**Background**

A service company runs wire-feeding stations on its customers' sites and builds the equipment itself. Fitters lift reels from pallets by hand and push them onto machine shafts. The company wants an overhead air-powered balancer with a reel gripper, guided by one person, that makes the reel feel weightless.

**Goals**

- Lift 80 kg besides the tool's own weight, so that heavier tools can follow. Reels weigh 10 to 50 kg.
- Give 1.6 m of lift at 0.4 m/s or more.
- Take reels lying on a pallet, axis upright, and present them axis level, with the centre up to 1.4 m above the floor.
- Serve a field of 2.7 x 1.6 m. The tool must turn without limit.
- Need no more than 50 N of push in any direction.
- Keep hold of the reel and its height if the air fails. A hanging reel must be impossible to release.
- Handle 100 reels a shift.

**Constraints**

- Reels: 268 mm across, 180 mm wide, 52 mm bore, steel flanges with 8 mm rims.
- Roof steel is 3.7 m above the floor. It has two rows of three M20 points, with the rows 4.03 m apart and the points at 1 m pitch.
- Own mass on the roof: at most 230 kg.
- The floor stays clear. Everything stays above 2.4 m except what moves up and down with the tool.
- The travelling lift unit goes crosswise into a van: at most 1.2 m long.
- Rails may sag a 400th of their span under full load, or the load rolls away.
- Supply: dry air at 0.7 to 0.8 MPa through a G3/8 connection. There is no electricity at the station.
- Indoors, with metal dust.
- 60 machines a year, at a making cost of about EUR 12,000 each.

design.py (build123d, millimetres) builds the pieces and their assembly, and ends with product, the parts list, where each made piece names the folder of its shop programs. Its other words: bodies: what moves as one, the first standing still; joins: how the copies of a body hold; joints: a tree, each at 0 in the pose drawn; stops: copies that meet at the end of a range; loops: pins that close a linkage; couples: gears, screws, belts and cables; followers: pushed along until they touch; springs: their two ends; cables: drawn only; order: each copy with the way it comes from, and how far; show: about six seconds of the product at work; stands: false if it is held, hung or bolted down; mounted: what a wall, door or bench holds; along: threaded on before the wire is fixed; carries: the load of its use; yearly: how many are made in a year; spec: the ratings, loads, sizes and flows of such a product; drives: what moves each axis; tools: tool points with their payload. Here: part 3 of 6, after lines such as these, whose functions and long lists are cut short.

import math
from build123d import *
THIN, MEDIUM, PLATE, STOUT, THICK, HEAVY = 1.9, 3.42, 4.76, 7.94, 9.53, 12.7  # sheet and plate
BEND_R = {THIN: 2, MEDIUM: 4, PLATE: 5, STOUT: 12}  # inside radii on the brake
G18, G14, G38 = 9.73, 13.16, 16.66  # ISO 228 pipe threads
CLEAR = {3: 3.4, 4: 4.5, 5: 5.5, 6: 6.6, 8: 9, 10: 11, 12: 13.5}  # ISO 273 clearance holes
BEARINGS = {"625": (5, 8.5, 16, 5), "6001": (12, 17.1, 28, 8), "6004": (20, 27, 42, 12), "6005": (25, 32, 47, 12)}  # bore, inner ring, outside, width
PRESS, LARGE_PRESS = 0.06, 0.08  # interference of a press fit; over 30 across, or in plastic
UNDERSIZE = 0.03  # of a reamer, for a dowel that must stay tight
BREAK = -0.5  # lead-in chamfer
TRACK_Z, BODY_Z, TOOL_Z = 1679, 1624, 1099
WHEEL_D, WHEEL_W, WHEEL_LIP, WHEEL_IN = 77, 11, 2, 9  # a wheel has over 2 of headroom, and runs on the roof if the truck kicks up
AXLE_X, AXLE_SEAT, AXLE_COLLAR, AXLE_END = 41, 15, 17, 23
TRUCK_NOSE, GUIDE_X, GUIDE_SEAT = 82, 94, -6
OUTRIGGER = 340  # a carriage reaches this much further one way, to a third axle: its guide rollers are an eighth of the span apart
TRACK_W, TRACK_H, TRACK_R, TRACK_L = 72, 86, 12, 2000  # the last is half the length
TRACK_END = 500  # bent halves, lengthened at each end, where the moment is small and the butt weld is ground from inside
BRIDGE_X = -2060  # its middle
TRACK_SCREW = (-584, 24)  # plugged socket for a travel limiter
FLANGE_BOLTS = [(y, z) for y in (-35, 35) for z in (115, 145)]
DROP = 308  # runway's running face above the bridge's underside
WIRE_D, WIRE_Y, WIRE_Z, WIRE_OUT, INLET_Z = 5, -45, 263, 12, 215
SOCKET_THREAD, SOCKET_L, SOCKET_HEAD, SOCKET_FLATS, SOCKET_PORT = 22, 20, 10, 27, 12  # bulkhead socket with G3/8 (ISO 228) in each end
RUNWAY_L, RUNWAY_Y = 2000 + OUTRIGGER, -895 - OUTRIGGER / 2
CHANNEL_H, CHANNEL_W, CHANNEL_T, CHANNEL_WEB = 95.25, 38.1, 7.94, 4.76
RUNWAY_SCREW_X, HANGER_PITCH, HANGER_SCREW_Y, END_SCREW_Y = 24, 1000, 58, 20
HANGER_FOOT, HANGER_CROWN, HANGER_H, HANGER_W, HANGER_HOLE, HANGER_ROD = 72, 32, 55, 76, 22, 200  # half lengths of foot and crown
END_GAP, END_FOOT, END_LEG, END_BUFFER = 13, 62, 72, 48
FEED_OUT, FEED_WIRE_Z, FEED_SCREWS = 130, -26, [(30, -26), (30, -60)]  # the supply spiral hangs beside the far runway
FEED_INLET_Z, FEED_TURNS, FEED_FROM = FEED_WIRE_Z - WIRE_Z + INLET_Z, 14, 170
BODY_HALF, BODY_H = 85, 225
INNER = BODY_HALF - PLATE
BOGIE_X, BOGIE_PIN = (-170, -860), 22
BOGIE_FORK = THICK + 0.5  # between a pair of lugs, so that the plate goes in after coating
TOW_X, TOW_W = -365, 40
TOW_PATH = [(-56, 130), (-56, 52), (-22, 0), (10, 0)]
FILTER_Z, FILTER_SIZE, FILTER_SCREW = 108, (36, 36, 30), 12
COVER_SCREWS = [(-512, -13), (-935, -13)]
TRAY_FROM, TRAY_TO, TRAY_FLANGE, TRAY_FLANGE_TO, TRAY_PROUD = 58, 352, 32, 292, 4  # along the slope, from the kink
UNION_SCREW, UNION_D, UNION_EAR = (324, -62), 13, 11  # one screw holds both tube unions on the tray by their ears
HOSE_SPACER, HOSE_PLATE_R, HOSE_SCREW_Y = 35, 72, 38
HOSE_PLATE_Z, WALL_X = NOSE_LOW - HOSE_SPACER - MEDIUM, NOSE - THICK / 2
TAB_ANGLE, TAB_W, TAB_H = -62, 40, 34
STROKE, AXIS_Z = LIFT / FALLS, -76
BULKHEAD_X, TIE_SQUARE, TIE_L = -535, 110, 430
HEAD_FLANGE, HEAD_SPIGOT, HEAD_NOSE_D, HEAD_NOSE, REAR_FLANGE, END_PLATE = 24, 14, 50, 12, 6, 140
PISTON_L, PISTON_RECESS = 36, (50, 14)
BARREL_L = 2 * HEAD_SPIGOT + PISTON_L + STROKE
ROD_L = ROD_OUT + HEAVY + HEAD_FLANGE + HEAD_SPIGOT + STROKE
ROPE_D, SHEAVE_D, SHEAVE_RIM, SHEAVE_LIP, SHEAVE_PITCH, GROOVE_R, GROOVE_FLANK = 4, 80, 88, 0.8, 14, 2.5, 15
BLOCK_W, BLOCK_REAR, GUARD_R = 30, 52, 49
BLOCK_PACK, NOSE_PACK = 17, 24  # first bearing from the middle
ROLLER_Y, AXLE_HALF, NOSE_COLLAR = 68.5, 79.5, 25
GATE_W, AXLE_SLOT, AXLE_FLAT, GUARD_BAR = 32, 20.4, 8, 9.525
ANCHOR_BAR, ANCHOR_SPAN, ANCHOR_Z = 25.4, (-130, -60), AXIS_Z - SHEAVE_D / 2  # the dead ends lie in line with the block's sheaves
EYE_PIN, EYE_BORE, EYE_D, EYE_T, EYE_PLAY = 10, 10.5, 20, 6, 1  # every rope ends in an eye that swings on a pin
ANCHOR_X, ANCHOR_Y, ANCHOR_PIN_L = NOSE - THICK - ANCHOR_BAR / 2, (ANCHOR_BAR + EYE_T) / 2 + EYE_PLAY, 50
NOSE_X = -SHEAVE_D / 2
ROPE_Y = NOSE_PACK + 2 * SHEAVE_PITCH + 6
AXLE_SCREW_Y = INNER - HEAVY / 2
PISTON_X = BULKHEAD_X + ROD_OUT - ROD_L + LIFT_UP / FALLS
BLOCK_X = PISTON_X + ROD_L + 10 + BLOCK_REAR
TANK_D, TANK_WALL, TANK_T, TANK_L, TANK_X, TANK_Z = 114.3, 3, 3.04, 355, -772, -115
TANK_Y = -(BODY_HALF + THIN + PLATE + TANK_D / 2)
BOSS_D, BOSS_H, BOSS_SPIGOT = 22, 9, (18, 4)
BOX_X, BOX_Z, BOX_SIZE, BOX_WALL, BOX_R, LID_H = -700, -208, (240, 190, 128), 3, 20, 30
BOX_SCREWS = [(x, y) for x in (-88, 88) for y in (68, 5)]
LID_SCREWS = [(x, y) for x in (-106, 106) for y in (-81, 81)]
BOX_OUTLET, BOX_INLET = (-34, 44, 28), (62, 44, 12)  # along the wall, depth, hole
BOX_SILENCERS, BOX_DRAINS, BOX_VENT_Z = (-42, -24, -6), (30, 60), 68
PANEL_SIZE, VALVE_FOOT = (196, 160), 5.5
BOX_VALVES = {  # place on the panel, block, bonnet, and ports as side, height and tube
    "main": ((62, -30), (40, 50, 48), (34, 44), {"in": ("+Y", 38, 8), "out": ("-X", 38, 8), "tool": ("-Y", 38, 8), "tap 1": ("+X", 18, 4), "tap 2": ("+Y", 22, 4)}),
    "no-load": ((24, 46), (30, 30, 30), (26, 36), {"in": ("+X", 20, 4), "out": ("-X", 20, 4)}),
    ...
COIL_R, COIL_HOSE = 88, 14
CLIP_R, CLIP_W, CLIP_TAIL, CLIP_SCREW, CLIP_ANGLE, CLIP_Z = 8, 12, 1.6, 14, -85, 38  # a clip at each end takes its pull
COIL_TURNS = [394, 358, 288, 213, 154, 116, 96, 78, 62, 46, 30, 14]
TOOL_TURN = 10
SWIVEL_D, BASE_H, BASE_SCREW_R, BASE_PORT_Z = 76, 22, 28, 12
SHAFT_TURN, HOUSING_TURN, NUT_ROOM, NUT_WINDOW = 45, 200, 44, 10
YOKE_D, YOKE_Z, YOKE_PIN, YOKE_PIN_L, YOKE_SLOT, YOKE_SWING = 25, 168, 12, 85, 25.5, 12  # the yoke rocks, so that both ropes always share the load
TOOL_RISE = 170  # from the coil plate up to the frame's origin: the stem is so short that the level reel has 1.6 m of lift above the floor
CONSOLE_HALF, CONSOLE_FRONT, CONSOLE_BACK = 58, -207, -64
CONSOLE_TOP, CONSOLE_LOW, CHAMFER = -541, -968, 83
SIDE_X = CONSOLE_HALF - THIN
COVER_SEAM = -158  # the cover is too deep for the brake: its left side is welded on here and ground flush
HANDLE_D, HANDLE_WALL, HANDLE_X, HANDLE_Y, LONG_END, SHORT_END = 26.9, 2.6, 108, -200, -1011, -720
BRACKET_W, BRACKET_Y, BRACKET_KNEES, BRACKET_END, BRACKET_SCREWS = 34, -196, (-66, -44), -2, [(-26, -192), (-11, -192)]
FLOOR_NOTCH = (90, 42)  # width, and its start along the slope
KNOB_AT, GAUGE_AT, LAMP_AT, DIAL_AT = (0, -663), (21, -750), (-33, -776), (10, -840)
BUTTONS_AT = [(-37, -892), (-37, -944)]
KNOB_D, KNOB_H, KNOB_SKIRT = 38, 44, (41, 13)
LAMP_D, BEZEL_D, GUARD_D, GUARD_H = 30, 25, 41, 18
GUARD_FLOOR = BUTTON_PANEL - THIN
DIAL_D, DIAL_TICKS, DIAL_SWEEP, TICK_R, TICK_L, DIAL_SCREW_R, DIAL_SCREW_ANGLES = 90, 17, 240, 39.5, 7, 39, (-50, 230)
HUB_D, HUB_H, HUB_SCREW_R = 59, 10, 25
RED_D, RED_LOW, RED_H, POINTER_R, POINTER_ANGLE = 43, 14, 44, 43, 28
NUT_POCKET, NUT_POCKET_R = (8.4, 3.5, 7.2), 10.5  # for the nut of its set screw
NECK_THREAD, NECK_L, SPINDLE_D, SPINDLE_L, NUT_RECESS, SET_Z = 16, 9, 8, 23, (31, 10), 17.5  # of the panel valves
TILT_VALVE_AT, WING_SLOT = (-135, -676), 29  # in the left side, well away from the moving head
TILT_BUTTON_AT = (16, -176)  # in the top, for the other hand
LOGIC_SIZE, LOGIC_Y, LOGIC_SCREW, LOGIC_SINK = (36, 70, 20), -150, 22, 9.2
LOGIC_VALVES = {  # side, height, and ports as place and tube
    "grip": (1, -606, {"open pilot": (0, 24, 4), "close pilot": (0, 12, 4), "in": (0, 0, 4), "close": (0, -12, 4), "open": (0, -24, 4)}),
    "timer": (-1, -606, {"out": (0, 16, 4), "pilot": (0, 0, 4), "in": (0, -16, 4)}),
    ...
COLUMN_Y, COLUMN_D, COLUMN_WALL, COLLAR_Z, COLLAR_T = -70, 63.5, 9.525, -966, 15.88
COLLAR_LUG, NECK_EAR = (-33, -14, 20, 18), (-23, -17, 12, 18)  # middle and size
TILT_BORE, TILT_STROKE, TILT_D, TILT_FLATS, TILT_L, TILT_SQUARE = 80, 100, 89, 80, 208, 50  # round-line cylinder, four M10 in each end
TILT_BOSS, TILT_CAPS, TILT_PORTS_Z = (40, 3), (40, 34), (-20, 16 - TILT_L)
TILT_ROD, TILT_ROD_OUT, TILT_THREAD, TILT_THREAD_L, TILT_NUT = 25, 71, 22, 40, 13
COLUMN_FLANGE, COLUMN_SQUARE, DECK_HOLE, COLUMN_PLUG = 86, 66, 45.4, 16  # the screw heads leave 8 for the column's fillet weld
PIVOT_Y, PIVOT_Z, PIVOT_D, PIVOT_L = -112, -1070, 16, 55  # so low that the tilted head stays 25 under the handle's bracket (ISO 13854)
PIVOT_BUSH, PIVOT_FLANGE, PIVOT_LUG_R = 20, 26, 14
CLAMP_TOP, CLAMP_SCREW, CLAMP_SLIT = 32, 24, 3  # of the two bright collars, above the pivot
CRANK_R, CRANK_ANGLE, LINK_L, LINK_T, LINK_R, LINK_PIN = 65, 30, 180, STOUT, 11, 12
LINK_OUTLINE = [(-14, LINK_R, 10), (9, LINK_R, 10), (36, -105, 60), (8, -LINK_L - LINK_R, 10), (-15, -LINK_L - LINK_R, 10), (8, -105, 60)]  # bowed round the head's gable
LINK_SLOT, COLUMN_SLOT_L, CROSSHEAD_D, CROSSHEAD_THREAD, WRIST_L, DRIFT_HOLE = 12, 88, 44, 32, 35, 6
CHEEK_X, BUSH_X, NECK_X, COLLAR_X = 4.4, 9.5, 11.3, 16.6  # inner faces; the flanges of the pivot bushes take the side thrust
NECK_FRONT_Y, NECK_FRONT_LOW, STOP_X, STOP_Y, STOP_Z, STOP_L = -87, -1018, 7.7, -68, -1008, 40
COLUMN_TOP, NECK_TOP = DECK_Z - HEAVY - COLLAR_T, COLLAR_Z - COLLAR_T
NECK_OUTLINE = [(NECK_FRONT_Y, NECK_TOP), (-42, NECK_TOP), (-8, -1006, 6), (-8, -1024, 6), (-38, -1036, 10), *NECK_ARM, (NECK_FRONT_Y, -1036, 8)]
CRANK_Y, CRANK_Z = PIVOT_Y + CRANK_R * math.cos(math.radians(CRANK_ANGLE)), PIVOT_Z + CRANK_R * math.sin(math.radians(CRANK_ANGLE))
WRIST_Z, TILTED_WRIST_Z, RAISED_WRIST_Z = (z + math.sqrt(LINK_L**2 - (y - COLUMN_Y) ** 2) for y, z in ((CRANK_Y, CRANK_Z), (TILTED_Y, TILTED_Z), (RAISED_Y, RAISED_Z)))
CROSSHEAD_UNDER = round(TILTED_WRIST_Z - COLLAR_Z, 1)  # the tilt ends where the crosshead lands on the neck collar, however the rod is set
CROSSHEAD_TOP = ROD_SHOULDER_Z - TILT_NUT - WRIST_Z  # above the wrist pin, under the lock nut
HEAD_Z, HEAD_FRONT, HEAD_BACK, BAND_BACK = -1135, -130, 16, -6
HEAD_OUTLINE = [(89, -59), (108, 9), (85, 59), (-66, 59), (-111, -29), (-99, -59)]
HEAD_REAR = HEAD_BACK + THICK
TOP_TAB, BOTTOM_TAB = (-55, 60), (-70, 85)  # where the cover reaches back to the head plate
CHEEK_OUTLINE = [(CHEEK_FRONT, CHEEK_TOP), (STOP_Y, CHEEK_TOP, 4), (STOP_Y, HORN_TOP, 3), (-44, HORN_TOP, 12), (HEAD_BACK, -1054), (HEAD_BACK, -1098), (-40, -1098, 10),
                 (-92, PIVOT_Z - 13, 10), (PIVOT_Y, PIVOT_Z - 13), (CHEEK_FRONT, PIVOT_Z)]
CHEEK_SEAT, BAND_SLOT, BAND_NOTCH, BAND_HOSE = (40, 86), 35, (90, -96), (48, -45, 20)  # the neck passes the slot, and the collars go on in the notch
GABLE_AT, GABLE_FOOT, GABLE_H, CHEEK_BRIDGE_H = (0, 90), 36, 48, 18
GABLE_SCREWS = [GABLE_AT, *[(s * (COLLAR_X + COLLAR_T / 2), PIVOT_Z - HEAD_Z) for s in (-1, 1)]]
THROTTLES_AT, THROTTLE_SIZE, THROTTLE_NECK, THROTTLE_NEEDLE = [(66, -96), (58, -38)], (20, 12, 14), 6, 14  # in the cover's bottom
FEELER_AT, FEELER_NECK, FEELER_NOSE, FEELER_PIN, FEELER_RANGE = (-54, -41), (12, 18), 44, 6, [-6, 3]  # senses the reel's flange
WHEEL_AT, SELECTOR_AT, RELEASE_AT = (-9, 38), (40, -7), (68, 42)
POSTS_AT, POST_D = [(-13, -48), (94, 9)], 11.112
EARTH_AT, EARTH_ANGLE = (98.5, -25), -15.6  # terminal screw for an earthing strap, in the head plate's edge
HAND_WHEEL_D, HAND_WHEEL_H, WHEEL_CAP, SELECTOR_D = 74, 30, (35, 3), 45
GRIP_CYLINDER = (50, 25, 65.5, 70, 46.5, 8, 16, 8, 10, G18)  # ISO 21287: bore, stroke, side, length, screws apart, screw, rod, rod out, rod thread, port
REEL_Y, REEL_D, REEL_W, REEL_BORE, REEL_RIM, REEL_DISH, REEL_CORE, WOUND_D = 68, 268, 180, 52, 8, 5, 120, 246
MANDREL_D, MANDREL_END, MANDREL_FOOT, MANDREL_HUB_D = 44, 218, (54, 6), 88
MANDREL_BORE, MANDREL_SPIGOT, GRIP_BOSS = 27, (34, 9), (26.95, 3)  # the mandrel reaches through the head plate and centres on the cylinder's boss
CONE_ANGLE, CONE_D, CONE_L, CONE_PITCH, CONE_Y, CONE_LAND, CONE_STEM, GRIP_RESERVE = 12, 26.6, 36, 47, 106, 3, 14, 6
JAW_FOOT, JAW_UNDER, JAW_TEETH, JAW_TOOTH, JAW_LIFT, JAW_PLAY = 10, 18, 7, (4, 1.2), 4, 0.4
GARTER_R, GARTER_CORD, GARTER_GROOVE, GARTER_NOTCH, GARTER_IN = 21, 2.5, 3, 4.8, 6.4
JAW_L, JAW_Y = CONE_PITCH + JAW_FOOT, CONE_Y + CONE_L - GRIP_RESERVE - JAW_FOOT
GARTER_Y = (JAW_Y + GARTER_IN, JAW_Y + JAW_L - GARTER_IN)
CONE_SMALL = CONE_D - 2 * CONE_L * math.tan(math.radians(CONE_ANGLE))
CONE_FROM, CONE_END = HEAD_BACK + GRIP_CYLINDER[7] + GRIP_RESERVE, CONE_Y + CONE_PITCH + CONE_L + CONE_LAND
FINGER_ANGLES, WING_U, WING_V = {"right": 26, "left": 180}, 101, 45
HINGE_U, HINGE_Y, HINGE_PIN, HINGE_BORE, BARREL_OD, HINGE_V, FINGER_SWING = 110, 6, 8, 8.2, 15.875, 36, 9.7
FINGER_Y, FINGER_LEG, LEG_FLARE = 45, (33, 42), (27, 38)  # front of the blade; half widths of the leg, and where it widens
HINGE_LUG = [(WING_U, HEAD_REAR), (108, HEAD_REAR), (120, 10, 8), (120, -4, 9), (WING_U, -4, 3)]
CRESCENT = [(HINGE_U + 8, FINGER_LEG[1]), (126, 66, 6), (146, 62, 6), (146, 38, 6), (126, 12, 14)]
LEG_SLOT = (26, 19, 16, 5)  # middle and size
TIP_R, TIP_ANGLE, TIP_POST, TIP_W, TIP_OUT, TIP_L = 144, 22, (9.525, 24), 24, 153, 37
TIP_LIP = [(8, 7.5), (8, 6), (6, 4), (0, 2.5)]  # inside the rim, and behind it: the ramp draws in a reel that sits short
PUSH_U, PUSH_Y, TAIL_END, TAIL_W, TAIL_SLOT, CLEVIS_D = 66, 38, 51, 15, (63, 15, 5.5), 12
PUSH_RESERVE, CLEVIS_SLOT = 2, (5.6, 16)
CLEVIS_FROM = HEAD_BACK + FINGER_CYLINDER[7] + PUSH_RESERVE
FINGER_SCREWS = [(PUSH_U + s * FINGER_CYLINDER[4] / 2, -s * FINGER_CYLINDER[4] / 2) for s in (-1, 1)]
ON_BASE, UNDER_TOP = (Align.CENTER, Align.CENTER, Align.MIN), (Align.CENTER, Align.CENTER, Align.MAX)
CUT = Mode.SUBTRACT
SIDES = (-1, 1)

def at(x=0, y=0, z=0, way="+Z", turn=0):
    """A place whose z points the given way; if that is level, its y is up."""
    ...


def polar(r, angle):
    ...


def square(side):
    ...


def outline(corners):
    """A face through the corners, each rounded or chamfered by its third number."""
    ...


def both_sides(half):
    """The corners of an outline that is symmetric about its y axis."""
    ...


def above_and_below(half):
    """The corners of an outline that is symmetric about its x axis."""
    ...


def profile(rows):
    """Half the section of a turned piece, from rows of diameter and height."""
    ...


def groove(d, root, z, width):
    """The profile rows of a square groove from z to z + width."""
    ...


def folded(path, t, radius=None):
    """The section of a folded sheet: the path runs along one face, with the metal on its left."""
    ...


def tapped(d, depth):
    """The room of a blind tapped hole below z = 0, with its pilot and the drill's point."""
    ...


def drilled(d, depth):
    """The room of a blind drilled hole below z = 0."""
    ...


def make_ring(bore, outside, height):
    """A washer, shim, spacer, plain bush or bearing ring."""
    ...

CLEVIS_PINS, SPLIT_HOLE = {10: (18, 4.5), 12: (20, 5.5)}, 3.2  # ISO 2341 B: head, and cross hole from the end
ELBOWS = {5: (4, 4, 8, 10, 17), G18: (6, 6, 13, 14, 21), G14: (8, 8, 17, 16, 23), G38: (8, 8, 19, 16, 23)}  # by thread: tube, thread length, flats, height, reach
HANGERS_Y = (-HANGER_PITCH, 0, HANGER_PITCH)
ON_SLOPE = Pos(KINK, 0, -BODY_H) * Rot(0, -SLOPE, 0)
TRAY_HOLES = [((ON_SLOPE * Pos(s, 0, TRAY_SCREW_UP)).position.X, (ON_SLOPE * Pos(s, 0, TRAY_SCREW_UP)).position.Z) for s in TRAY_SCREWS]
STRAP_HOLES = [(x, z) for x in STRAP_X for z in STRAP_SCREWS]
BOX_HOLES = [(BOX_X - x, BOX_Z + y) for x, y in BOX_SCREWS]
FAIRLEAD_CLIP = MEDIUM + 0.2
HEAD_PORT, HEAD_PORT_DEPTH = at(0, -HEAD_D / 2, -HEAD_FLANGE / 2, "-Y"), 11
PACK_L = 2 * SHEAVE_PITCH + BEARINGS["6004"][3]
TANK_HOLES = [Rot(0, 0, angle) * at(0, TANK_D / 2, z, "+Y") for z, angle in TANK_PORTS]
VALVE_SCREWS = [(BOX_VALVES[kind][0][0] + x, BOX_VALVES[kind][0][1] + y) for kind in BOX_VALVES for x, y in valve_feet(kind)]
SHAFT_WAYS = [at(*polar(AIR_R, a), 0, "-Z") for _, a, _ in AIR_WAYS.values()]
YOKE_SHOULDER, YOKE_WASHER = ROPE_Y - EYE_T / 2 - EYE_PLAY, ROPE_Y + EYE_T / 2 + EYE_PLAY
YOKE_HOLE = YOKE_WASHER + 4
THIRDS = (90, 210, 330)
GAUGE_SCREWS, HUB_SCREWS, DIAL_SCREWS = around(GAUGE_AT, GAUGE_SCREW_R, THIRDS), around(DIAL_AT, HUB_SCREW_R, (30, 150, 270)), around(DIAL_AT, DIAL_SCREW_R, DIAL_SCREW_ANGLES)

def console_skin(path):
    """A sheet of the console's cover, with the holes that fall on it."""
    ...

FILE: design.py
def make_console_cover():
    return console_skin([(-CONSOLE_HALF, COVER_SEAM), (-CONSOLE_HALF, CONSOLE_FRONT), (CONSOLE_HALF, CONSOLE_FRONT), (CONSOLE_HALF, CONSOLE_BACK)])


def make_cover_wing():
    """Its slot lets the cover slide off past the tilt valve."""
    with BuildPart() as wing:
        add(console_skin([(-CONSOLE_HALF, CONSOLE_BACK), (-CONSOLE_HALF, COVER_SEAM)]))
        with BuildSketch(Plane.YZ):
            with Locations((CONSOLE_BACK, TILT_VALVE_AT[1])):
                SlotCenterToCenter(2 * (CONSOLE_BACK - TILT_VALVE_AT[0]), WING_SLOT)
        extrude(amount=-CONSOLE_HALF, mode=CUT)
    return wing.part


def make_console_floor():
    front, knee = CONSOLE_FRONT + THIN, CONSOLE_BACK - CHAMFER
    with BuildPart() as floor:
        with BuildSketch(Plane.YZ):
            add(folded([(front, 0), (knee, 0), (CONSOLE_BACK, CHAMFER)], MEDIUM))
        extrude(amount=SIDE_X, both=True)
        with Locations(*[(s * SIDE_X, front) for s in SIDES]):
            Box(4, 4, 10, rotation=(0, 0, 45), mode=CUT)
        with BuildSketch(Plane((0, knee, 0), x_dir=(1, 0, 0), z_dir=(0, -1, 1))):
            with Locations((0, FLOOR_NOTCH[1])):
                RectangleRounded(FLOOR_NOTCH[0], CHAMFER, 8, align=(Align.CENTER, Align.MIN))
        extrude(amount=2 * MEDIUM, both=True, mode=CUT)
        with Locations(*BRACKET_SCREWS):
            Hole(CLEAR[5] / 2)
    return floor.part


def make_handle_bracket():
    drop, end = LONG_END - CONSOLE_LOW, -HANDLE_X - BRACKET_W / 2
    with BuildPart() as bracket:
        with BuildSketch(Plane.XZ.offset(-BRACKET_Y)):
            add(folded([(BRACKET_END, 0), (BRACKET_KNEES[1], 0), (BRACKET_KNEES[0], drop), (end, drop)], PLATE))
        extrude(amount=BRACKET_W / 2, both=True)
        fillet(bracket.edges().filter_by(Axis.Z).group_by(Axis.X)[0], 13)
        with Locations(*BRACKET_SCREWS, (-HANDLE_X, HANDLE_Y)):  # the last one vents the handle
            Hole(CLEAR[5] / 2)
    return bracket.part


def make_button_guard():
    with BuildPart() as guard:
        with BuildSketch(Plane.XZ):
            add(profile([(NECK_THREAD + 0.5, 0), (GUARD_D, 0, BREAK), (GUARD_D, GUARD_H, 2), (GUARD_D - 9, GUARD_H, -1), (GUARD_D - 9, GUARD_FLOOR), (NECK_THREAD + 0.5, GUARD_FLOOR)]))
        revolve()
    return guard.part


def make_button_collar():
    return make_ring(NECK_THREAD + 0.5, BEZEL_D, GUARD_FLOOR)


TICK_ANGLES = [210 - k * DIAL_SWEEP / (DIAL_TICKS - 1) for k in range(DIAL_TICKS)]


def make_load_dial():
    """One tick for every 5 kg."""
    with BuildPart() as dial:
        with BuildSketch():
            Circle(DIAL_D / 2)
            Circle(NUT_RECESS[0] / 2, mode=CUT)
            with Locations(*[(x - DIAL_AT[0], y - DIAL_AT[1]) for x, y in HUB_SCREWS + DIAL_SCREWS]):
                Circle(CLEAR[3] / 2, mode=CUT)
        extrude(amount=THIN)
        with Locations(*[Rot(0, 0, a) * Pos(TICK_R, 0, THIN) for a in TICK_ANGLES]):
            Box(TICK_L, 0.2, 0.6, mode=CUT)
    return dial.part


def make_dial_hub():
    with BuildPart() as hub:
        with BuildSketch(Plane.XZ):
            add(profile([(NUT_RECESS[0], 0), (HUB_D, 0), (HUB_D, HUB_H, -1), (SPINDLE_D + 1, HUB_H), (SPINDLE_D + 1, HUB_H - 2), (NUT_RECESS[0], HUB_H - 2)]))
        revolve()
        with PolarLocations(HUB_SCREW_R, 3, 30):
            Hole(CLEAR[3] / 2)
    return hub.part


def knob(outside, through=False):
    """A turned knob that covers the panel nut and is held on its spindle by an M4 set screw from -y."""
    recess, deep = NUT_RECESS
    inside = [(SPINDLE_D, SPINDLE_L)] if through else [(0, outside[-1][1]), (0, SPINDLE_L + 0.3 * SPINDLE_D), (SPINDLE_D, SPINDLE_L)]
    with BuildPart() as body:
        with BuildSketch(Plane.XZ):
            add(profile([(SPINDLE_D, deep), (recess, deep), (recess, 1), *outside, *inside]))
        revolve()
        with Locations(at(0, 0, SET_Z, "-Y")):
            Cylinder(2, SELECTOR_D, align=ON_BASE, mode=CUT)
    return body.part


def make_balance_knob():
    skirt, high = KNOB_SKIRT
    return knob([(skirt, 1, BREAK), (skirt, high, BREAK), (KNOB_D, high), (KNOB_D, KNOB_H, -2)])


def make_hand_wheel():
    cap, deep = WHEEL_CAP
    return knob([(KNOB_D, 1, BREAK), (KNOB_D, 21), (HAND_WHEEL_D, 21, -1), (HAND_WHEEL_D, HAND_WHEEL_H - 3), (HAND_WHEEL_D - 14, HAND_WHEEL_H), (cap, HAND_WHEEL_H), (cap, HAND_WHEEL_H - deep)])


def make_wheel_cap():
    cap, deep = WHEEL_CAP
    with BuildPart() as disc:
        Cylinder((cap + LARGE_PRESS) / 2, deep + 2, align=ON_BASE)
        chamfer(disc.edges().filter_by(GeomType.CIRCLE), 0.5)
    return disc.part


def make_selector_knob():
    return knob([(SELECTOR_D, 1, BREAK), (SELECTOR_D, SPINDLE_L, 3)], through=True)


def make_load_knob():
    """The pointer lies toward +x."""
    with BuildPart() as body:
        with BuildSketch(Plane.XZ):
            add(profile([(SPINDLE_D + 0.2, RED_LOW), (RED_D, RED_LOW), (RED_D, RED_H, 2), (0, RED_H), (0, SPINDLE_L), (SPINDLE_D + 0.2, SPINDLE_L)]))
        revolve()
        with BuildSketch(Plane.XY.offset(RED_LOW)):
            add(outline([(RED_D / 2 - 5, -11), (POINTER_R + 3, 0, 1.5), (RED_D / 2 - 5, 11)]))
        extrude(amount=5)
        with Locations(at(0, 0, SET_Z, "-Y")):
            Cylinder(CLEAR[4] / 2, RED_D, align=ON_BASE, mode=CUT)
        with Locations((0, -NUT_POCKET_R, RED_LOW)):
            Box(*NUT_POCKET, align=(Align.CENTER, Align.MIN, Align.MIN), mode=CUT)
    return body.part


# ======== Neck and tilt drive
COLUMN_L = COLUMN_TOP - COLLAR_Z
LUG_SCREW = at(COLLAR_LUG[0], COLLAR_LUG[1] - COLLAR_LUG[3] / 2, -COLLAR_T / 2, "-Y")  # plugs a socket for an accessory


def make_column_flange():
    """Its holes have play, so that the column can be set in line with the rod."""
    with BuildPart() as flange:
        with BuildSketch():
            RectangleRounded(COLUMN_FLANGE, COLUMN_FLANGE, 8)
            Circle(DECK_HOLE / 2, mode=CUT)
            with Locations(*square(COLUMN_SQUARE)):
                Circle(CLEAR[8] / 2, mode=CUT)
        extrude(amount=COLLAR_T)
    return flange.part


def make_column():
    """Guides the crosshead. The link swings out through the slot; the wrist pin goes in through the plugged hole, and is driven out through the small one."""
    with BuildPart() as column:
        Cylinder(COLUMN_D / 2, COLUMN_L, align=ON_BASE)
        Hole(COLUMN_D / 2 - COLUMN_WALL)
        with BuildSketch(Plane.XZ):
            SlotOverall(2 * COLUMN_SLOT_L, LINK_SLOT, rotation=90)
        extrude(amount=-COLUMN_D, mode=CUT)
        with Locations(at(0, 0, WRIST_Z - COLLAR_Z, "+X")):
            Hole(DRIFT_HOLE / 2)
            Cylinder(COLUMN_PLUG / 2, COLUMN_D, align=ON_BASE, mode=CUT)
    return column.part


def make_neck_collar():
    with BuildPart() as collar:
        with BuildSketch():
            Circle(COLUMN_D / 2)
            with Locations(COLLAR_LUG[:2]):
                RectangleRounded(*COLLAR_LUG[2:], 3)
            with Locations((0, COLUMN_D / 2)):
                SlotOverall(COLUMN_D + 38, LINK_SLOT, rotation=90, mode=CUT)
        extrude(amount=-COLLAR_T)
        with Locations(LUG_SCREW):
            add(tapped(6, 10), mode=CUT)
    return collar.part


def make_neck_ear():
    """Steadies an accessory on the collar's lug."""
    wide, high = NECK_EAR[2:]
    with BuildPart() as ear:
        with BuildSketch(Plane.XZ):
            add(outline(both_sides([(wide / 2, -high, 5), (wide / 2, 0)])))
        extrude(amount=PLATE)
    return ear.part


def make_neck_plate():
    with BuildPart() as plate:
        with BuildSketch(Plane.YZ):
            add(outline(NECK_OUTLINE))
            with Locations((PIVOT_Y, PIVOT_Z)):
                Circle(PIVOT_LUG_R)
                Circle(PIVOT_BUSH / 2, mode=CUT)
        extrude(amount=PLATE / 2, both=True)
    return plate.part


def make_neck_front():
    """Carries the two stop screws of the level position."""
    with BuildPart() as plate:
        with BuildSketch(Plane.XZ):
            add(outline(both_sides([(NECK_X + PLATE, NECK_FRONT_LOW), (NECK_X + PLATE, NECK_TOP)])))
            with Locations(*[(s * STOP_X, STOP_Z) for s in SIDES]):
                Circle(3, mode=CUT)
        extrude(amount=STOUT)
    return plate.part


CROSSHEAD_SLOT = LINK_R + 1.5
WRIST_MOUTH, WRIST_DEPTH = at(CROSSHEAD_D / 2, 0, 0, "+X"), (CROSSHEAD_D + WRIST_L) / 2  # the pin is pressed to the end of its hole


def make_crosshead():
    with BuildPart() as head:
        with BuildSketch(Plane.XZ):
            add(profile([(0, -CROSSHEAD_UNDER), (CROSSHEAD_D, -CROSSHEAD_UNDER, -1), (CROSSHEAD_D, CROSSHEAD_TOP, -1), (0, CROSSHEAD_TOP)]))
        revolve()
        with Locations((0, 0, CROSSHEAD_TOP)):
            add(tapped(TILT_THREAD, CROSSHEAD_THREAD), mode=CUT)
        with Locations((0, 0, CROSSHEAD_SLOT)):
            Box(2 * CHEEK_X, CROSSHEAD_D + 2, 30, align=UNDER_TOP, mode=CUT)
        with Locations(WRIST_MOUTH):
            Hole((LINK_PIN - UNDERSIZE) / 2, WRIST_DEPTH)
            add(drilled(LINK_PIN - 0.3, WRIST_DEPTH + 0.5), mode=CUT)
            Hole(DRIFT_HOLE / 2)
    return head.part


def make_tilt_link():
    with BuildPart() as link:
        with BuildSketch():
            add(outline(LINK_OUTLINE))
            with Locations((0, 0), (0, -LINK_L)):
                Circle(LINK_PIN / 2 + 1, mode=CUT)
        extrude(amount=LINK_T / 2, both=True)
    return link.part


COLLAR_FRONT = HEAD_FRONT + THIN - PIVOT_Y
CLAMP_HOLE, COLLAR_HOLE = at(COLLAR_FRONT, CLAMP_SCREW, 0, "-X"), at(COLLAR_FRONT, 0, 0, "-X")


def make_pivot_collar(slit=True):
    """A slit clamp that keeps the pivot pin from working out, and carries the cover's gable on its face toward -x."""
    with BuildPart() as collar:
        with BuildSketch():
            add(outline([(COLLAR_FRONT, -PIVOT_LUG_R, 3), (PIVOT_LUG_R, -PIVOT_LUG_R, 3), (PIVOT_LUG_R, CLAMP_TOP, 3), (COLLAR_FRONT, CLAMP_TOP, 3)]))
            Circle((PIVOT_D + UNDERSIZE) / 2, mode=CUT)
            if slit:
                Rectangle(CLAMP_SLIT, CLAMP_TOP, align=(Align.CENTER, Align.MIN), mode=CUT)
        extrude(amount=COLLAR_T / 2, both=True)
        with Locations(CLAMP_HOLE):
            Hole(2.5)
            Hole(CLEAR[5] / 2, -COLLAR_FRONT)
        with Locations(COLLAR_HOLE):
            Hole(2, -COLLAR_FRONT)
    return collar.part


def make_pivot_bush():
    """Pressed into a neck plate from inside, up to its flange."""
    bore, seat, end = PIVOT_D + 0.1, PIVOT_BUSH + PRESS, NECK_X + PLATE
    with BuildPart() as bush:
        with BuildSketch(Plane.XZ):
            add(profile([(bore, BUSH_X, BREAK), (PIVOT_FLANGE, BUSH_X, BREAK), (PIVOT_FLANGE, NECK_X), (seat, NECK_X), (seat, end, BREAK), (bore, end, BREAK)]))
        revolve()
    return bush.part

# ======== Head
def make_cheek():
    """Hangs the head on the pivot; its horn is the crank."""
    with BuildPart() as cheek:
        with BuildSketch(Plane.YZ):
            add(outline(CHEEK_OUTLINE))
            with Locations((PIVOT_Y, PIVOT_Z)):
                Circle(PIVOT_LUG_R)
                Circle((PIVOT_D - UNDERSIZE) / 2, mode=CUT)
            with Locations((CRANK_Y, CRANK_Z)):
                Circle((LINK_PIN - UNDERSIZE) / 2, mode=CUT)
        extrude(amount=PLATE / 2, both=True)
    return cheek.part


def make_cheek_bridge():
    """Ties the cheeks together in front of the pivot and takes the screw of the cover's gable."""
    with BuildPart() as bridge:
        with BuildSketch():
            Rectangle(2 * (CHEEK_X + PLATE), CHEEK_BRIDGE_H)
            Circle(2, mode=CUT)
        extrude(amount=-PLATE)
    return bridge.part


EARTH_HOLE = Pos(EARTH_AT[0], THICK / 2, EARTH_AT[1]) * Rot(0, -EARTH_ANGLE, 0) * at(way="+X")


def make_head_plate():
    with BuildPart() as plate:
        with BuildSketch(Plane.XZ):
            add(outline(HEAD_OUTLINE))
            Rectangle(*CHEEK_SEAT, align=(Align.CENTER, Align.MIN))
            with Locations(*[Rot(0, 0, a) for a in FINGER_ANGLES.values()]):
                Rectangle(WING_U, 2 * WING_V, align=(Align.MIN, Align.CENTER))
                with Locations((WING_U, 0)):
                    Rectangle(WING_U, 4 * WING_V, align=(Align.MIN, Align.CENTER), mode=CUT)
                for d, places in ((CLEVIS_D + 2, [(PUSH_U, 0)]), (CLEAR[5], FINGER_SCREWS)):
                    with Locations(*places):
                        Circle(d / 2, mode=CUT)
            Circle(MANDREL_SPIGOT[0] / 2 + 0.25, mode=CUT)
            for d, places in ((CLEAR[8], square(GRIP_CYLINDER[4])), (CLEAR[5], POSTS_AT), (FEELER_NECK[0] + 0.5, [FEELER_AT])):
                with Locations(*places):
                    Circle(d / 2, mode=CUT)
        extrude(amount=-THICK)
        with Locations(EARTH_HOLE):
            add(tapped(4, 10), mode=CUT)
    return plate.part


def make_hinge_lug():
    with BuildPart() as lug:
        with BuildSketch():
            add(outline(HINGE_LUG))
            with Locations((HINGE_U, HINGE_Y)):
                Circle((HINGE_PIN - UNDERSIZE) / 2, mode=CUT)
        extrude(amount=PLATE / 2, both=True)
    return lug.part


def make_head_front():
    with BuildPart() as front:
        with BuildSketch(Plane.XZ):
            add(outline([(*corner, BEND_R[THIN] + THIN if corner[1] > HEAD_OUTLINE[0][1] else 0) for corner in HEAD_OUTLINE]))
            with Locations((0, HEAD_OUTLINE[2][1])):
                add(outline([(-GABLE_FOOT, 0), (GABLE_FOOT, 0), (0, GABLE_H, 9)]))
            for d, places in ((NECK_THREAD + 0.5, [WHEEL_AT, SELECTOR_AT, RELEASE_AT]), (CLEAR[5], POSTS_AT), (CLEAR[4], GABLE_SCREWS)):
                with Locations(*places):
                    Circle(d / 2, mode=CUT)
        extrude(amount=-THIN)
    return front.part


def head_band(path, side):
    """One side of the head's cover, with its part of the top."""
    top, edge, tab = HEAD_OUTLINE[2][1], side * BAND_SLOT / 2, TOP_TAB[side > 0]
    with BuildPart() as band:
        with BuildSketch(Plane.XZ.offset(-HEAD_FRONT - THIN)):
            add(folded(path, THIN))
        extrude(amount=HEAD_FRONT + THIN - BAND_BACK)
        with BuildSketch(Plane.XY.offset(top)):
            add(outline([(edge, BAND_BACK), (tab, BAND_BACK), (tab, HEAD_BACK, 3), (edge, HEAD_BACK)]))
        extrude(amount=-THIN)
        with BuildSketch(Plane.XY.offset(top)):
            with Locations((0, BAND_NOTCH[1])):
                RectangleRounded(BAND_NOTCH[0], -HEAD_FRONT, 3, align=(Align.CENTER, Align.MAX))
            with Locations(BAND_HOSE[:2]):
                Circle(BAND_HOSE[2] / 2)
        extrude(amount=-THIN, mode=CUT)
    return band.part


def make_head_band():
    (x, low), *upper = HEAD_OUTLINE[:3]
    return head_band([(x, low + THIN), *upper, (BAND_SLOT / 2, upper[1][1])], 1)


def make_left_head_band():
    *upper, (x, low) = HEAD_OUTLINE[3:]
    return head_band([(-BAND_SLOT / 2, upper[0][1]), *upper, (x, low + THIN)], -1)


def make_head_bottom():
    right, left, front = HEAD_OUTLINE[0][0], HEAD_OUTLINE[-1][0], HEAD_FRONT + THIN
    with BuildPart() as bottom:
        with BuildSketch():
            add(outline([(left, front), (right, front), (right, BAND_BACK), (BOTTOM_TAB[1], HEAD_BACK), (BOTTOM_TAB[0], HEAD_BACK, 3), (BOTTOM_TAB[0], BAND_BACK, 3), (left, BAND_BACK)]))
            with Locations(*THROTTLES_AT):
                Circle(CLEAR[6] / 2, mode=CUT)
        extrude(amount=THIN)
    return bottom.part


POST_L = HEAD_BACK - HEAD_FRONT - THIN


def make_cover_post():
    with BuildPart() as post:
        Cylinder(POST_D / 2, POST_L, align=ON_BASE)
        with Locations(at(way="-Z"), at(z=POST_L)):
            add(tapped(5, 13), mode=CUT)
    return post.part


JAW_SLOT = (JAW_L + PLATE - 1, PLATE + JAW_PLAY)
HUB_SINK = (14, 18)


def make_mandrel():
    (foot, high), (spigot, long) = MANDREL_FOOT, MANDREL_SPIGOT
    garters = [row for y in GARTER_Y for row in groove(MANDREL_D, 2 * (GARTER_R - JAW_LIFT), y - GARTER_GROOVE / 2, GARTER_GROOVE)]
    with BuildPart() as mandrel:
        with BuildSketch(Plane.XZ):
            add(profile([(MANDREL_BORE, HEAD_REAR - long), (spigot, HEAD_REAR - long, BREAK), (spigot, HEAD_REAR), (foot, HEAD_REAR, BREAK), (foot, HEAD_REAR + high, BREAK), (MANDREL_D, HEAD_REAR + high),
                         *garters, (MANDREL_D, MANDREL_END - 18), (MANDREL_D - 10, MANDREL_END), (MANDREL_BORE, MANDREL_END)]))
        revolve()
        for angle in THIRDS:
            with BuildSketch(Plane.YZ.rotated((0, 0, angle))):
                with Locations((0, JAW_Y + JAW_L / 2)):
                    SlotOverall(*JAW_SLOT, rotation=90)
            extrude(amount=MANDREL_D, mode=CUT)
    return mandrel.part


def make_mandrel_hub():
    """Clamps the mandrel's foot to the head plate; the reel's flange rests on its face."""
    foot, high = MANDREL_FOOT
    with BuildPart() as hub:
        with BuildSketch(Plane.XZ):
            add(profile([(foot + 0.2, HEAD_REAR), (MANDREL_HUB_D, HEAD_REAR, -1), (MANDREL_HUB_D, REEL_Y, -1), (MANDREL_D + 0.06, REEL_Y, BREAK), (MANDREL_D + 0.06, HEAD_REAR + high, -1), (foot + 0.2, HEAD_REAR + high)]))
        revolve()
        with Locations(*[(x, y, REEL_Y) for x, y in square(GRIP_CYLINDER[4])]):
            CounterBoreHole(CLEAR[8] / 2, HUB_SINK[0] / 2, HUB_SINK[1])
    return hub.part


CONE_SLOT = (3.2, 3)


def cone_rows(stock=0):
    """The profile rows of the two cones, from the stem on."""
    second, fall = CONE_Y + CONE_PITCH, (CONE_D - CONE_SMALL) / 2
    small, large = CONE_SMALL + 2 * stock, CONE_D + 2 * stock
    return [(CONE_STEM, CONE_Y - 4), (small, CONE_Y), (large, CONE_Y + CONE_L), (large, second - fall), (small, second), (large, second + CONE_L), (large, CONE_END + CONE_SLOT[1], BREAK - stock)]


def make_cone(stock=0):
    """Draw bar with two cones in a row, so that the jaws rise level. The cones are hardened, ground and greased."""
    with BuildPart() as cone:
        with BuildSketch(Plane.XZ):
            add(profile([(0, CONE_FROM - 14), (10, CONE_FROM - 14, -1), *groove(10, 7.6, CONE_FROM - 3, 3)[:3], (CONE_STEM, CONE_FROM, BREAK), *cone_rows(stock), (0, CONE_END + CONE_SLOT[1])]))
        revolve()
        with Locations((0, 0, CONE_END)):
            Box(CONE_SLOT[0], CONE_D + 2, CONE_SLOT[1], align=ON_BASE, mode=CUT)
    return cone.part


CONE_RISE = math.tan(math.radians(CONE_ANGLE))
JAW_HEEL = CONE_D / 2 - (GRIP_RESERVE + JAW_FOOT) * CONE_RISE


def make_jaw(stock=0):
    """x is radial. Two ground feet ride on the cones; the garters lie in the notches."""
    heel, top, end = JAW_HEEL - stock, math.sqrt(REEL_BORE**2 - PLATE**2) / 2, JAW_Y + JAW_L
    toe, (pitch, deep) = heel + JAW_FOOT * CONE_RISE, JAW_TOOTH
    with BuildPart() as jaw:
        with BuildSketch():
            add(outline([(heel, JAW_Y), (top, JAW_Y, -1), (top, end, -1), (toe, end), (heel, end - JAW_FOOT), (JAW_UNDER, end - JAW_FOOT, 1.5), (JAW_UNDER, JAW_Y + JAW_FOOT, 1.5), (toe, JAW_Y + JAW_FOOT)]))
            with Locations(*[(GARTER_R, y) for y in GARTER_Y]):
                RectangleRounded(10, GARTER_NOTCH, 1.5, align=(Align.MIN, Align.CENTER), mode=CUT)
            with Locations((top, JAW_Y + JAW_L / 2)), GridLocations(0, pitch, 1, JAW_TEETH):
                Rectangle(deep * math.sqrt(2), deep * math.sqrt(2), rotation=45, mode=CUT)
        extrude(amount=PLATE / 2, both=True)
    return jaw.part


# ======== Fingers: x is u, z is v
BLADE_BACK = FINGER_Y + PLATE
TIP_SCREW_Y = BLADE_BACK + 14


def make_finger():
    leg, root = HINGE_U + PLATE / 2, HINGE_Y + BARREL_OD / 2
    with BuildPart() as blade:
        with BuildSketch():
            add(folded([(leg, root), (leg, FINGER_Y), (TIP_OUT + 10, FINGER_Y)], PLATE))
        extrude(amount=WING_U, both=True)
        with BuildSketch(Plane.XZ):
            add(outline(above_and_below([(WING_U, FINGER_LEG[1]), *CRESCENT])))
            with Locations(*[polar(TIP_R, s * TIP_ANGLE) for s in SIDES]):
                Circle(4, mode=CUT)
        extrude(amount=-REEL_Y, mode=Mode.INTERSECT)
        with BuildSketch(Plane.YZ):
            for s in SIDES:
                add(outline([(0, s * FINGER_LEG[0]), (LEG_FLARE[0], s * FINGER_LEG[0]), (LEG_FLARE[1], s * FINGER_LEG[1]), (0, s * FINGER_LEG[1])]))
                with Locations((LEG_SLOT[0], s * LEG_SLOT[1])):
                    SlotOverall(*LEG_SLOT[2:], rotation=90)
        extrude(amount=TIP_OUT, mode=CUT)
    return blade.part


def make_finger_barrel():
    with BuildPart() as barrel:
        with BuildSketch(Plane.XZ):
            add(profile(above_and_below([(HINGE_BORE, HINGE_V - 0.6), (BARREL_OD, HINGE_V - 0.6, BREAK)])))
        revolve()
    return barrel.part


def make_finger_tail():
    leg, low, high = HINGE_U - PLATE / 2, PUSH_Y - TAIL_W / 2, PUSH_Y + TAIL_W / 2
    with BuildPart() as tail:
        with BuildSketch():
            add(outline([(TAIL_END, low, 5), (PUSH_U + 12, low), (leg, LEG_FLARE[0]), (leg, FINGER_Y - BEND_R[PLATE]), (PUSH_U + 12, high), (TAIL_END, high, 5)]))
            with Locations((TAIL_SLOT[0], PUSH_Y)):
                SlotOverall(*TAIL_SLOT[1:], mode=CUT)
        extrude(amount=PLATE / 2, both=True)
    return tail.part


CLEVIS_END = PUSH_Y + 6


def make_finger_clevis():
    with BuildPart() as clevis:
        with BuildSketch(Plane.XZ):
            add(profile([(0, CLEVIS_FROM - 10), (6, CLEVIS_FROM - 10, -0.8), *groove(6, 4.4, CLEVIS_FROM - 2, 2)[:3], (CLEVIS_D, CLEVIS_FROM, BREAK), (CLEVIS_D, CLEVIS_END, BREAK), (0, CLEVIS_END)]))
        revolve()
        with Locations((0, 0, CLEVIS_END)):
            Box(CLEVIS_D + 2, *CLEVIS_SLOT, align=UNDER_TOP, mode=CUT)
        with Locations(at(0, 0, PUSH_Y, "+Y")):
            Hole((5 - UNDERSIZE) / 2)
    return clevis.part


def make_tip_post():
    d, long = TIP_POST
    with BuildPart() as post:
        with BuildSketch(Plane.XZ):
            add(profile([(0, -PLATE), (7.7, -PLATE, BREAK), (7.7, 0), (d, 0), (d, long, BREAK), (0, long)]))
        revolve()
        with Locations(at(0, 0, TIP_SCREW_Y - BLADE_BACK, "+X")):
            Hole(2)
    return post.part


def make_finger_tip():
    """Bears on the rim of the reel's flange, and its lip reaches behind it."""
    rim, end = REEL_D / 2 + 0.2, BLADE_BACK + TIP_L
    with BuildPart() as tip:
        with BuildSketch():
            add(outline([(rim, BLADE_BACK), (TIP_OUT, BLADE_BACK), (TIP_OUT, end, 4), (rim, end), *[(rim - inside, REEL_Y + REEL_RIM + behind) for inside, behind in TIP_LIP]]))
        extrude(amount=TIP_W / 2, both=True)
        with Locations(at(TIP_R, BLADE_BACK, 0, "-Y")):
            Hole(TIP_POST[0] / 2 + 0.25, TIP_POST[1] + 1)
        with Locations(at(TIP_OUT, TIP_SCREW_Y, 0, "+X")):
            Hole(CLEAR[4] / 2, TIP_OUT - TIP_R)
    return tip.part


# ======== Where the pieces sit
def up(places, z, way="+Z"):
    """The same places, moved along their own axes."""
    return [place * at(z=z, way=way) for place in places]


# Runways, trucks and bridge
BRIDGE = Pos(BRIDGE_X, 0, TRACK_Z)
ENDS = [BRIDGE * Rot(0, 0, a) * Pos(TRACK_L, 0, 0) for a in (0, 180)]
RUNWAYS = [Pos(BRIDGE_X - s * (TRACK_L + 1.5 * THICK), RUNWAY_Y, TRACK_Z + DROP - CHANNEL_T) for s in SIDES]
HANGERS = [r * Pos(0, y, CHANNEL_H) for r in RUNWAYS for y in HANGERS_Y]
RUNWAY_ENDS = [r * Rot(0, 0, a) * Pos(0, RUNWAY_L / 2, CHANNEL_H) for a in (0, 180) for r in RUNWAYS]
FEED_BRACKETS = [end * Pos(0, END_GAP + 1.5 * STOUT, 0) * Rot(0, 0, a) for end, a in ((RUNWAY_ENDS[3], 0), (RUNWAY_ENDS[1], 180))]
SOCKETS = [ENDS[1] * at(THICK, 0, INLET_Z, "-X"), FEED_BRACKETS[0] * at(FEED_OUT, -STOUT / 2, FEED_INLET_Z, "-Y")]
WIRE_L, FEED_WIRE_L = 2 * (TRACK_L + 2 * THICK + WIRE_OUT), RUNWAY_L + 2 * (END_GAP + 2 * STOUT + WIRE_OUT)
TRUCKS = [end * Pos(1.5 * THICK, 0, DROP) * Rot(0, 0, a) for end, a in zip(ENDS, (90, -90))] + [Pos(x, 0, TRACK_Z + MEDIUM) for x in BOGIE_X]
TRUCK_AXLES = [(n, x) for n in range(4) for x in (-AXLE_X, AXLE_X, -AXLE_X - OUTRIGGER)[: 3 if n < 2 else 2]]
AXLES = [TRUCKS[n] * at(x, 0, WHEEL_D / 2, "+Y") for n, x in TRUCK_AXLES]
WHEELS = [a * at(way=way, turn=turn) * Pos(0, 0, WHEEL_IN) for a in AXLES for way, turn in (("+Z", -90), ("-Z", 90))]
GUIDES = [t * Pos(x, 0, GUIDE_SEAT) for n, t in enumerate(TRUCKS) for x in (-GUIDE_X - OUTRIGGER * (n < 2), GUIDE_X)]
TRACK_HALVES = [BRIDGE * Rot(0, 0, a) for a in (180, 0)]
TRACK_ENDS = [BRIDGE * Pos(s * (TRACK_END / 2 - TRACK_L), 0, 0) * Rot(0, 0, a) for s in SIDES for a in (180, 0)]
BUFFERS = [e * at(0, END_GAP, -END_BUFFER, "-Y") for e in RUNWAY_ENDS] + [e * at(THICK, 0, TRACK_H / 2, "-X") for e in ENDS]

# Lifting body
BODY = Pos(0, 0, BODY_Z)
FILTER = BODY * at(TOW_X, TOW_PATH[0][0], FILTER_Z, "-Y")
LIFT_HEAD = BODY * at(BULKHEAD_X - HEAVY, 0, AXIS_Z, "+X")
LIFT_REAR = LIFT_HEAD * Pos(0, 0, -HEAD_FLANGE - BARREL_L - REAR_FLANGE)
SAFETY = LIFT_HEAD * HEAD_PORT
PISTON = BODY * at(PISTON_X, 0, AXIS_Z, "+X")
BLOCK, NOSE_AXLE = BODY * Pos(BLOCK_X, 0, AXIS_Z), BODY * Pos(NOSE_X, 0, AXIS_Z)
PACKS = [axle * at(way=way) * Pos(0, 0, first) for axle, first in ((BLOCK, BLOCK_PACK), (NOSE_AXLE, NOSE_PACK)) for way in ("-Y", "+Y")]
SHEAVES = [pack * Pos(0, 0, k * SHEAVE_PITCH) for pack in PACKS for k in range(3)]
ROLLERS = [BLOCK * at(way=way) * Pos(0, 0, ROLLER_Y) for way in ("-Y", "+Y")]
ANCHOR_HALF = ANCHOR_Y + EYE_T / 2 + EYE_PLAY
ANCHOR_PIN = BODY * at(ANCHOR_X, -ANCHOR_HALF, ANCHOR_Z, "-Y", 90)
FAIRLEADS = [BODY * at(0, s * ROPE_Y, HOSE_PLATE_Z, turn=90 - 90 * s) for s in SIDES]
TANK = BODY * at(TANK_X, TANK_Y, TANK_Z, "+X")
BOSSES = [TANK * hole for hole in TANK_HOLES]
BOX = BODY * at(BOX_X, BODY_HALF + THIN, BOX_Z, "+Y")
PANEL = BOX * Pos(0, 0, BOX_WALL + PLATE)
VALVES = {kind: PANEL * Pos(*BOX_VALVES[kind][0]) for kind in BOX_VALVES}

# Tool
SWIVEL = Pos(0, 0, TOOL_Z)
STEM_TOP = SWIVEL * Rot(0, 0, TOOL_TURN)
TOOL = STEM_TOP * Pos(0, 0, TOOL_RISE)
SHAFT, HOUSING = STEM_TOP * Rot(0, 0, SHAFT_TURN), SWIVEL * Rot(0, 0, HOUSING_TURN)
HOSE_CLIPS = [SWIVEL * Rot(0, 0, TAB_ANGLE) * at(COIL_R, 0, COIL_TURNS[0], "-Y"), HOUSING * Rot(0, 0, CLIP_ANGLE) * at(SWIVEL_D / 2 + CLIP_R, 0, CLIP_Z, "+Y")]
YOKE, YOKE_AXIS = SWIVEL * at(z=YOKE_Z, way="+Y"), SWIVEL * at(SWIVEL_D / 2, 0, YOKE_Z, "+X")
TERMINALS = [BODY * at(ANCHOR_X, s * ANCHOR_Y, ANCHOR_Z, "+X", 90) for s in SIDES] + [SWIVEL * at(0, s * ROPE_Y, YOKE_Z, "-Z") for s in SIDES]
TILT = TOOL * at(0, COLUMN_Y, CONSOLE_TOP - TILT_L, "-Z")
WRIST, CRANK, PIVOT = (TOOL * at(0, y, z, "+X") for y, z in ((COLUMN_Y, WRIST_Z), (CRANK_Y, CRANK_Z), (PIVOT_Y, PIVOT_Z)))
COLLARS = [PIVOT * at(z=s * (COLLAR_X + COLLAR_T / 2)) for s in SIDES]
LOGIC = {kind: TOOL * at(s * (SIDE_X - PLATE), LOGIC_Y, z, "-X" if s > 0 else "+X") for kind, (s, z, _) in LOGIC_VALVES.items()}
TILT_VALVE = TOOL * at(-SIDE_X, *TILT_VALVE_AT, "-X")
HEAD = TOOL * Pos(0, 0, HEAD_Z)
REEL_AXIS = HEAD * at(way="+Y")
GRIP = REEL_AXIS * Pos(0, 0, HEAD_BACK)
FEELER = HEAD * at(FEELER_AT[0], HEAD_BACK, FEELER_AT[1], "+Y")
THROTTLES = [HEAD * at(x, y, HEAD_OUTLINE[0][1], "-Z") for x, y in THROTTLES_AT]
TEES = {"release": TOOL * at(-22, -161, -724, "-Z"), "held": TOOL * at(-28, -126, -766, "-Z", 90), "reset": TOOL * at(4, -128, -850, "-Z", 180), "tilt": TOOL * at(0, -160, -622, "-Z", -90),
        "close": HEAD * at(25, -65, -3, "+X", 180), "fingers": HEAD * at(6, -65, 18, "+X", 90), "open": HEAD * at(47, -68, -25, "+Y"),
        "pilot": HEAD * at(40, -46, -GRIP_CYLINDER[2] / 2 - ELBOWS[G18][3], "+Y")}
UNION = BODY * ON_SLOPE * Pos(*UNION_SCREW, THIN - TRAY_PROUD)
REDUCERS = [UNION * at(0, s * UNION_EAR, UNION_D / 2, "+X", 90 + 90 * s) for s in SIDES]
LOOP = [(-538, 120, -272), (-495, 94, -334), (-436, 62, -332), (-414, 42, -275), (-410, 26, -228)]  # of the hoses, from the valve box into the body
LOOP_RUNS = [Vector(after) - Vector(before) for before, after in zip([(BOX_X + BOX_SIZE[0] / 2, BODY_HALF + BOX_OUTLET[1], BOX_Z + BOX_OUTLET[0]), *LOOP], [*LOOP[1:], LOOP[-1]])]
BUNDLE = [BODY * Plane(p, x_dir=Vector(1, 2, 0).cross(run), z_dir=run).location for p, run in zip(LOOP, LOOP_RUNS)]
JAWS = [HEAD * Rot(0, -a, 0) for a in THIRDS]
FINGERS = [HEAD * Rot(0, -a, 0) for a in FINGER_ANGLES.values()]
HINGES = [f * Pos(HINGE_U, HINGE_Y, 0) for f in FINGERS]
PUSHERS = [f * at(PUSH_U, 0, 0, "+Y") for f in FINGERS]
TIPS = [f * Rot(0, s * TIP_ANGLE, 0) for f in FINGERS for s in SIDES]


def on_console(*points):
    return [TOOL * at(x, CONSOLE_FRONT, z, "-Y") for x, z in points]


def split_pin_seat(pin, d, length):
    return pin * at(0, d / 2, CLEVIS_PINS[d][1] - length, "+Y")


def on_head(*points):
    return [HEAD * at(x, HEAD_FRONT, z, "-Y") for x, z in points]


GAUGE, LAMP, DIAL = on_console(GAUGE_AT, LAMP_AT, DIAL_AT)
SPINDLES = on_console(KNOB_AT, DIAL_AT) + on_head(WHEEL_AT, SELECTOR_AT)
KNOBS = [SPINDLES[0], DIAL * Rot(0, 0, POINTER_ANGLE), *SPINDLES[2:], TILT_VALVE * Pos(0, 0, THIN)]
BUTTONS = on_console(*BUTTONS_AT) + on_head(RELEASE_AT)
BEZELS = up(BUTTONS, GUARD_FLOOR) + [TOOL * Pos(*TILT_BUTTON_AT, CONSOLE_TOP + THICK)]
STOPS = [TOOL * at(s * STOP_X, 0, STOP_Z, "-Y") for s in SIDES]

# Screws, nuts, clips and fittings, by name; each goes on along its own z
SEATS = {
    "Hanger screw": [h * Pos(x * RUNWAY_SCREW_X, y * HANGER_SCREW_Y, PLATE) for h in HANGERS for x in SIDES for y in SIDES],
    "Hanger rod": up(HANGERS, HANGER_H + HANGER_ROD - 24),
    "Hanger nut": up(HANGERS, HANGER_H, "-Z") + up(HANGERS, HANGER_H + PLATE),
    "End screw": [e * Pos(s * RUNWAY_SCREW_X, -END_SCREW_Y, STOUT) for e in RUNWAY_ENDS for s in SIDES],
    "Buffer": BUFFERS,
    "Buffer nut": up(BUFFERS[:4], -STOUT, "-Z") + up(BUFFERS[4:], -THICK, "-Z"),
    "Wheel axle": AXLES,
    "Wheel clip": up(up(WHEELS, WHEEL_LIP) + ROLLERS, BEARINGS["6001"][3] + 0.05),
    "Guide shim": GUIDES,
    "Guide screw": up(GUIDES, 6),
    "Track plug": [h * at(TRACK_SCREW[0], TRACK_W / 2, TRACK_SCREW[1], "+Y") for h in TRACK_HALVES],
    "Carriage screw": [e * at(0, y, z, "-X") for e in ENDS for y, z in FLANGE_BOLTS],
    "Feed screw": [b * at(x, -s * STOUT / 2, z, way) for b, s, way in zip(FEED_BRACKETS, SIDES, ("+Y", "-Y")) for x, z in FEED_SCREWS],
    "Wire nut": [*[BRIDGE * at(s * (TRACK_L + 2 * THICK), WIRE_Y, WIRE_Z, way) for s, way in ((1, "+X"), (-1, "-X"))],
                 *[b * at(FEED_OUT, -s * STOUT / 2, FEED_WIRE_Z, way) for b, s, way in zip(FEED_BRACKETS, SIDES, ("+Y", "-Y"))]],
    "Inlet socket": SOCKETS,
    "Socket nut": [socket * at(z=-plate, way="-Z") for socket, plate in zip(SOCKETS, (THICK, STOUT))],
    "Hose tail": up(SOCKETS, SOCKET_HEAD),
    "Hose elbow": [SOCKETS[0] * at(z=-SOCKET_L, way="-Z", turn=180)],
    "Bogie bolt": [BODY * at(x, -BOGIE_FORK / 2 - PLATE, BOGIE_PIN, "-Y") for x in BOGIE_X],
    "Bogie nut": [BODY * at(x, BOGIE_FORK / 2 + PLATE, BOGIE_PIN, "+Y") for x in BOGIE_X],
    "Tie rod": [LIFT_HEAD * Pos(x, y, HEAVY) for x, y in square(TIE_SQUARE)],
    "Tie nut": [LIFT_REAR * at(x, y, -THICK, "-Z") for x, y in square(TIE_SQUARE)],
    "Rod nut": [PISTON * at(0, 0, PISTON_RECESS[1] - PISTON_L, "-Z"), PISTON * at(z=ROD_L, turn=30)],
    "Guard pin": [BLOCK * at(0, s * BLOCK_W / 2, z * GUARD_R, way) for s, way in zip(SIDES, ("-Y", "+Y")) for z in SIDES],
    "Sheave shim": [pack * Pos(0, 0, k * SHEAVE_PITCH - 2) for n, pack in enumerate(PACKS) for k in range(n // 2, 3)],
    "Sheave clip": up(PACKS, PACK_L + 0.05),
    "Axle screw": [NOSE_AXLE * at(0, s * AXLE_SCREW_Y, -AXLE_FLAT, "-Z") for s in SIDES],
    "Eye washer": [ANCHOR_PIN * at(z=-2 * ANCHOR_HALF, way="-Z"), *[YOKE * at(z=s * YOKE_WASHER, way=way) for s, way in zip(SIDES, ("-Z", "+Z"))]],
    "Eye split pin": [split_pin_seat(ANCHOR_PIN, EYE_PIN, ANCHOR_PIN_L), *[YOKE * at(EYE_PIN / 2, 0, s * YOKE_HOLE, "+X") for s in SIDES]],
    "Fairlead clip": up(FAIRLEADS, FAIRLEAD_CLIP + 0.05),
    "Union screw": [UNION * at(z=-THIN, way="-Z")],
    "Union nut": [UNION * at(z=UNION_D)],
    "Hose plate screw": [BODY * at(WALL_X, s * HOSE_SCREW_Y, HOSE_PLATE_Z, "-Z") for s in SIDES],
    "Clip screw": [HOSE_CLIPS[0] * at(CLIP_R + MEDIUM, CLIP_SCREW, 0, "+X"), HOSE_CLIPS[1] * at(CLIP_R - CLIP_TAIL, CLIP_SCREW, 0, "-X")],
    "Clip nut": [HOSE_CLIPS[0] * at(CLIP_R - CLIP_TAIL, CLIP_SCREW, 0, "-X")],
    "Cover screw": [BODY * at(x, s * (BODY_HALF + THIN), z, way) for s, way in zip(SIDES, ("-Y", "+Y")) for x, z in COVER_SCREWS],
    "Tray screw": [BODY * at(x, s * BODY_HALF, z, way) for s, way in zip(SIDES, ("-Y", "+Y")) for x, z in TRAY_HOLES],
    "Tray nut": [BODY * at(x, s * (INNER - THIN), z, way) for s, way in zip(SIDES, ("+Y", "-Y")) for x, z in TRAY_HOLES],
    "Frame nut": [BODY * at(x, s * INNER, z, way) for s, way, holes in zip(SIDES, ("+Y", "-Y"), (STRAP_HOLES, BOX_HOLES)) for x, z in holes],
    "Strap screw": [BODY * at(x, -BODY_HALF - THIN - PLATE, z, "-Y") for x, z in STRAP_HOLES],
    "Filter screw": [FILTER * Pos(s * FILTER_SCREW, 0, FILTER_SIZE[2]) for s in SIDES],
    "Inlet cock": [FILTER * at(0, FILTER_SIZE[1] / 2, FILTER_SIZE[2] / 2, "+Y", 180)],
    "Large elbow": [FILTER * at(0, -FILTER_SIZE[1] / 2, FILTER_SIZE[2] / 2, "-Y", 180)],
    "Blocking valve": [TILT * at(0, TILT_FLATS / 2, z, "+Y", turn) for z, turn in zip(TILT_PORTS_Z, (-115, 90))],
    "Check elbow": [BOSSES[0] * at(z=BOSS_H, turn=90)],
    "Tank elbow": [BOSSES[1] * at(z=BOSS_H, turn=180)],
    "Drain cock": [BOSSES[2] * at(z=BOSS_H)],
    "Silencer": [LIFT_REAR * at(way="-Z"), *[BOX * at(x, -BOX_SIZE[1] / 2, BOX_VENT_Z, "-Y") for x in BOX_SILENCERS]],
    "Silencer nut": [BOX * at(x, BOX_WALL - BOX_SIZE[1] / 2, BOX_VENT_Z, "+Y") for x in BOX_SILENCERS],
    "Box screw": [PANEL * Pos(x, y) for x, y in BOX_SCREWS],
    "Valve screw": [PANEL * Pos(x, y, VALVE_FOOT) for x, y in VALVE_SCREWS],
    "Lid screw": [BOX * Pos(x, y, BOX_SIZE[2] + 8) for x, y in LID_SCREWS],
    "Shaft plug": [SHAFT * way for way in SHAFT_WAYS],
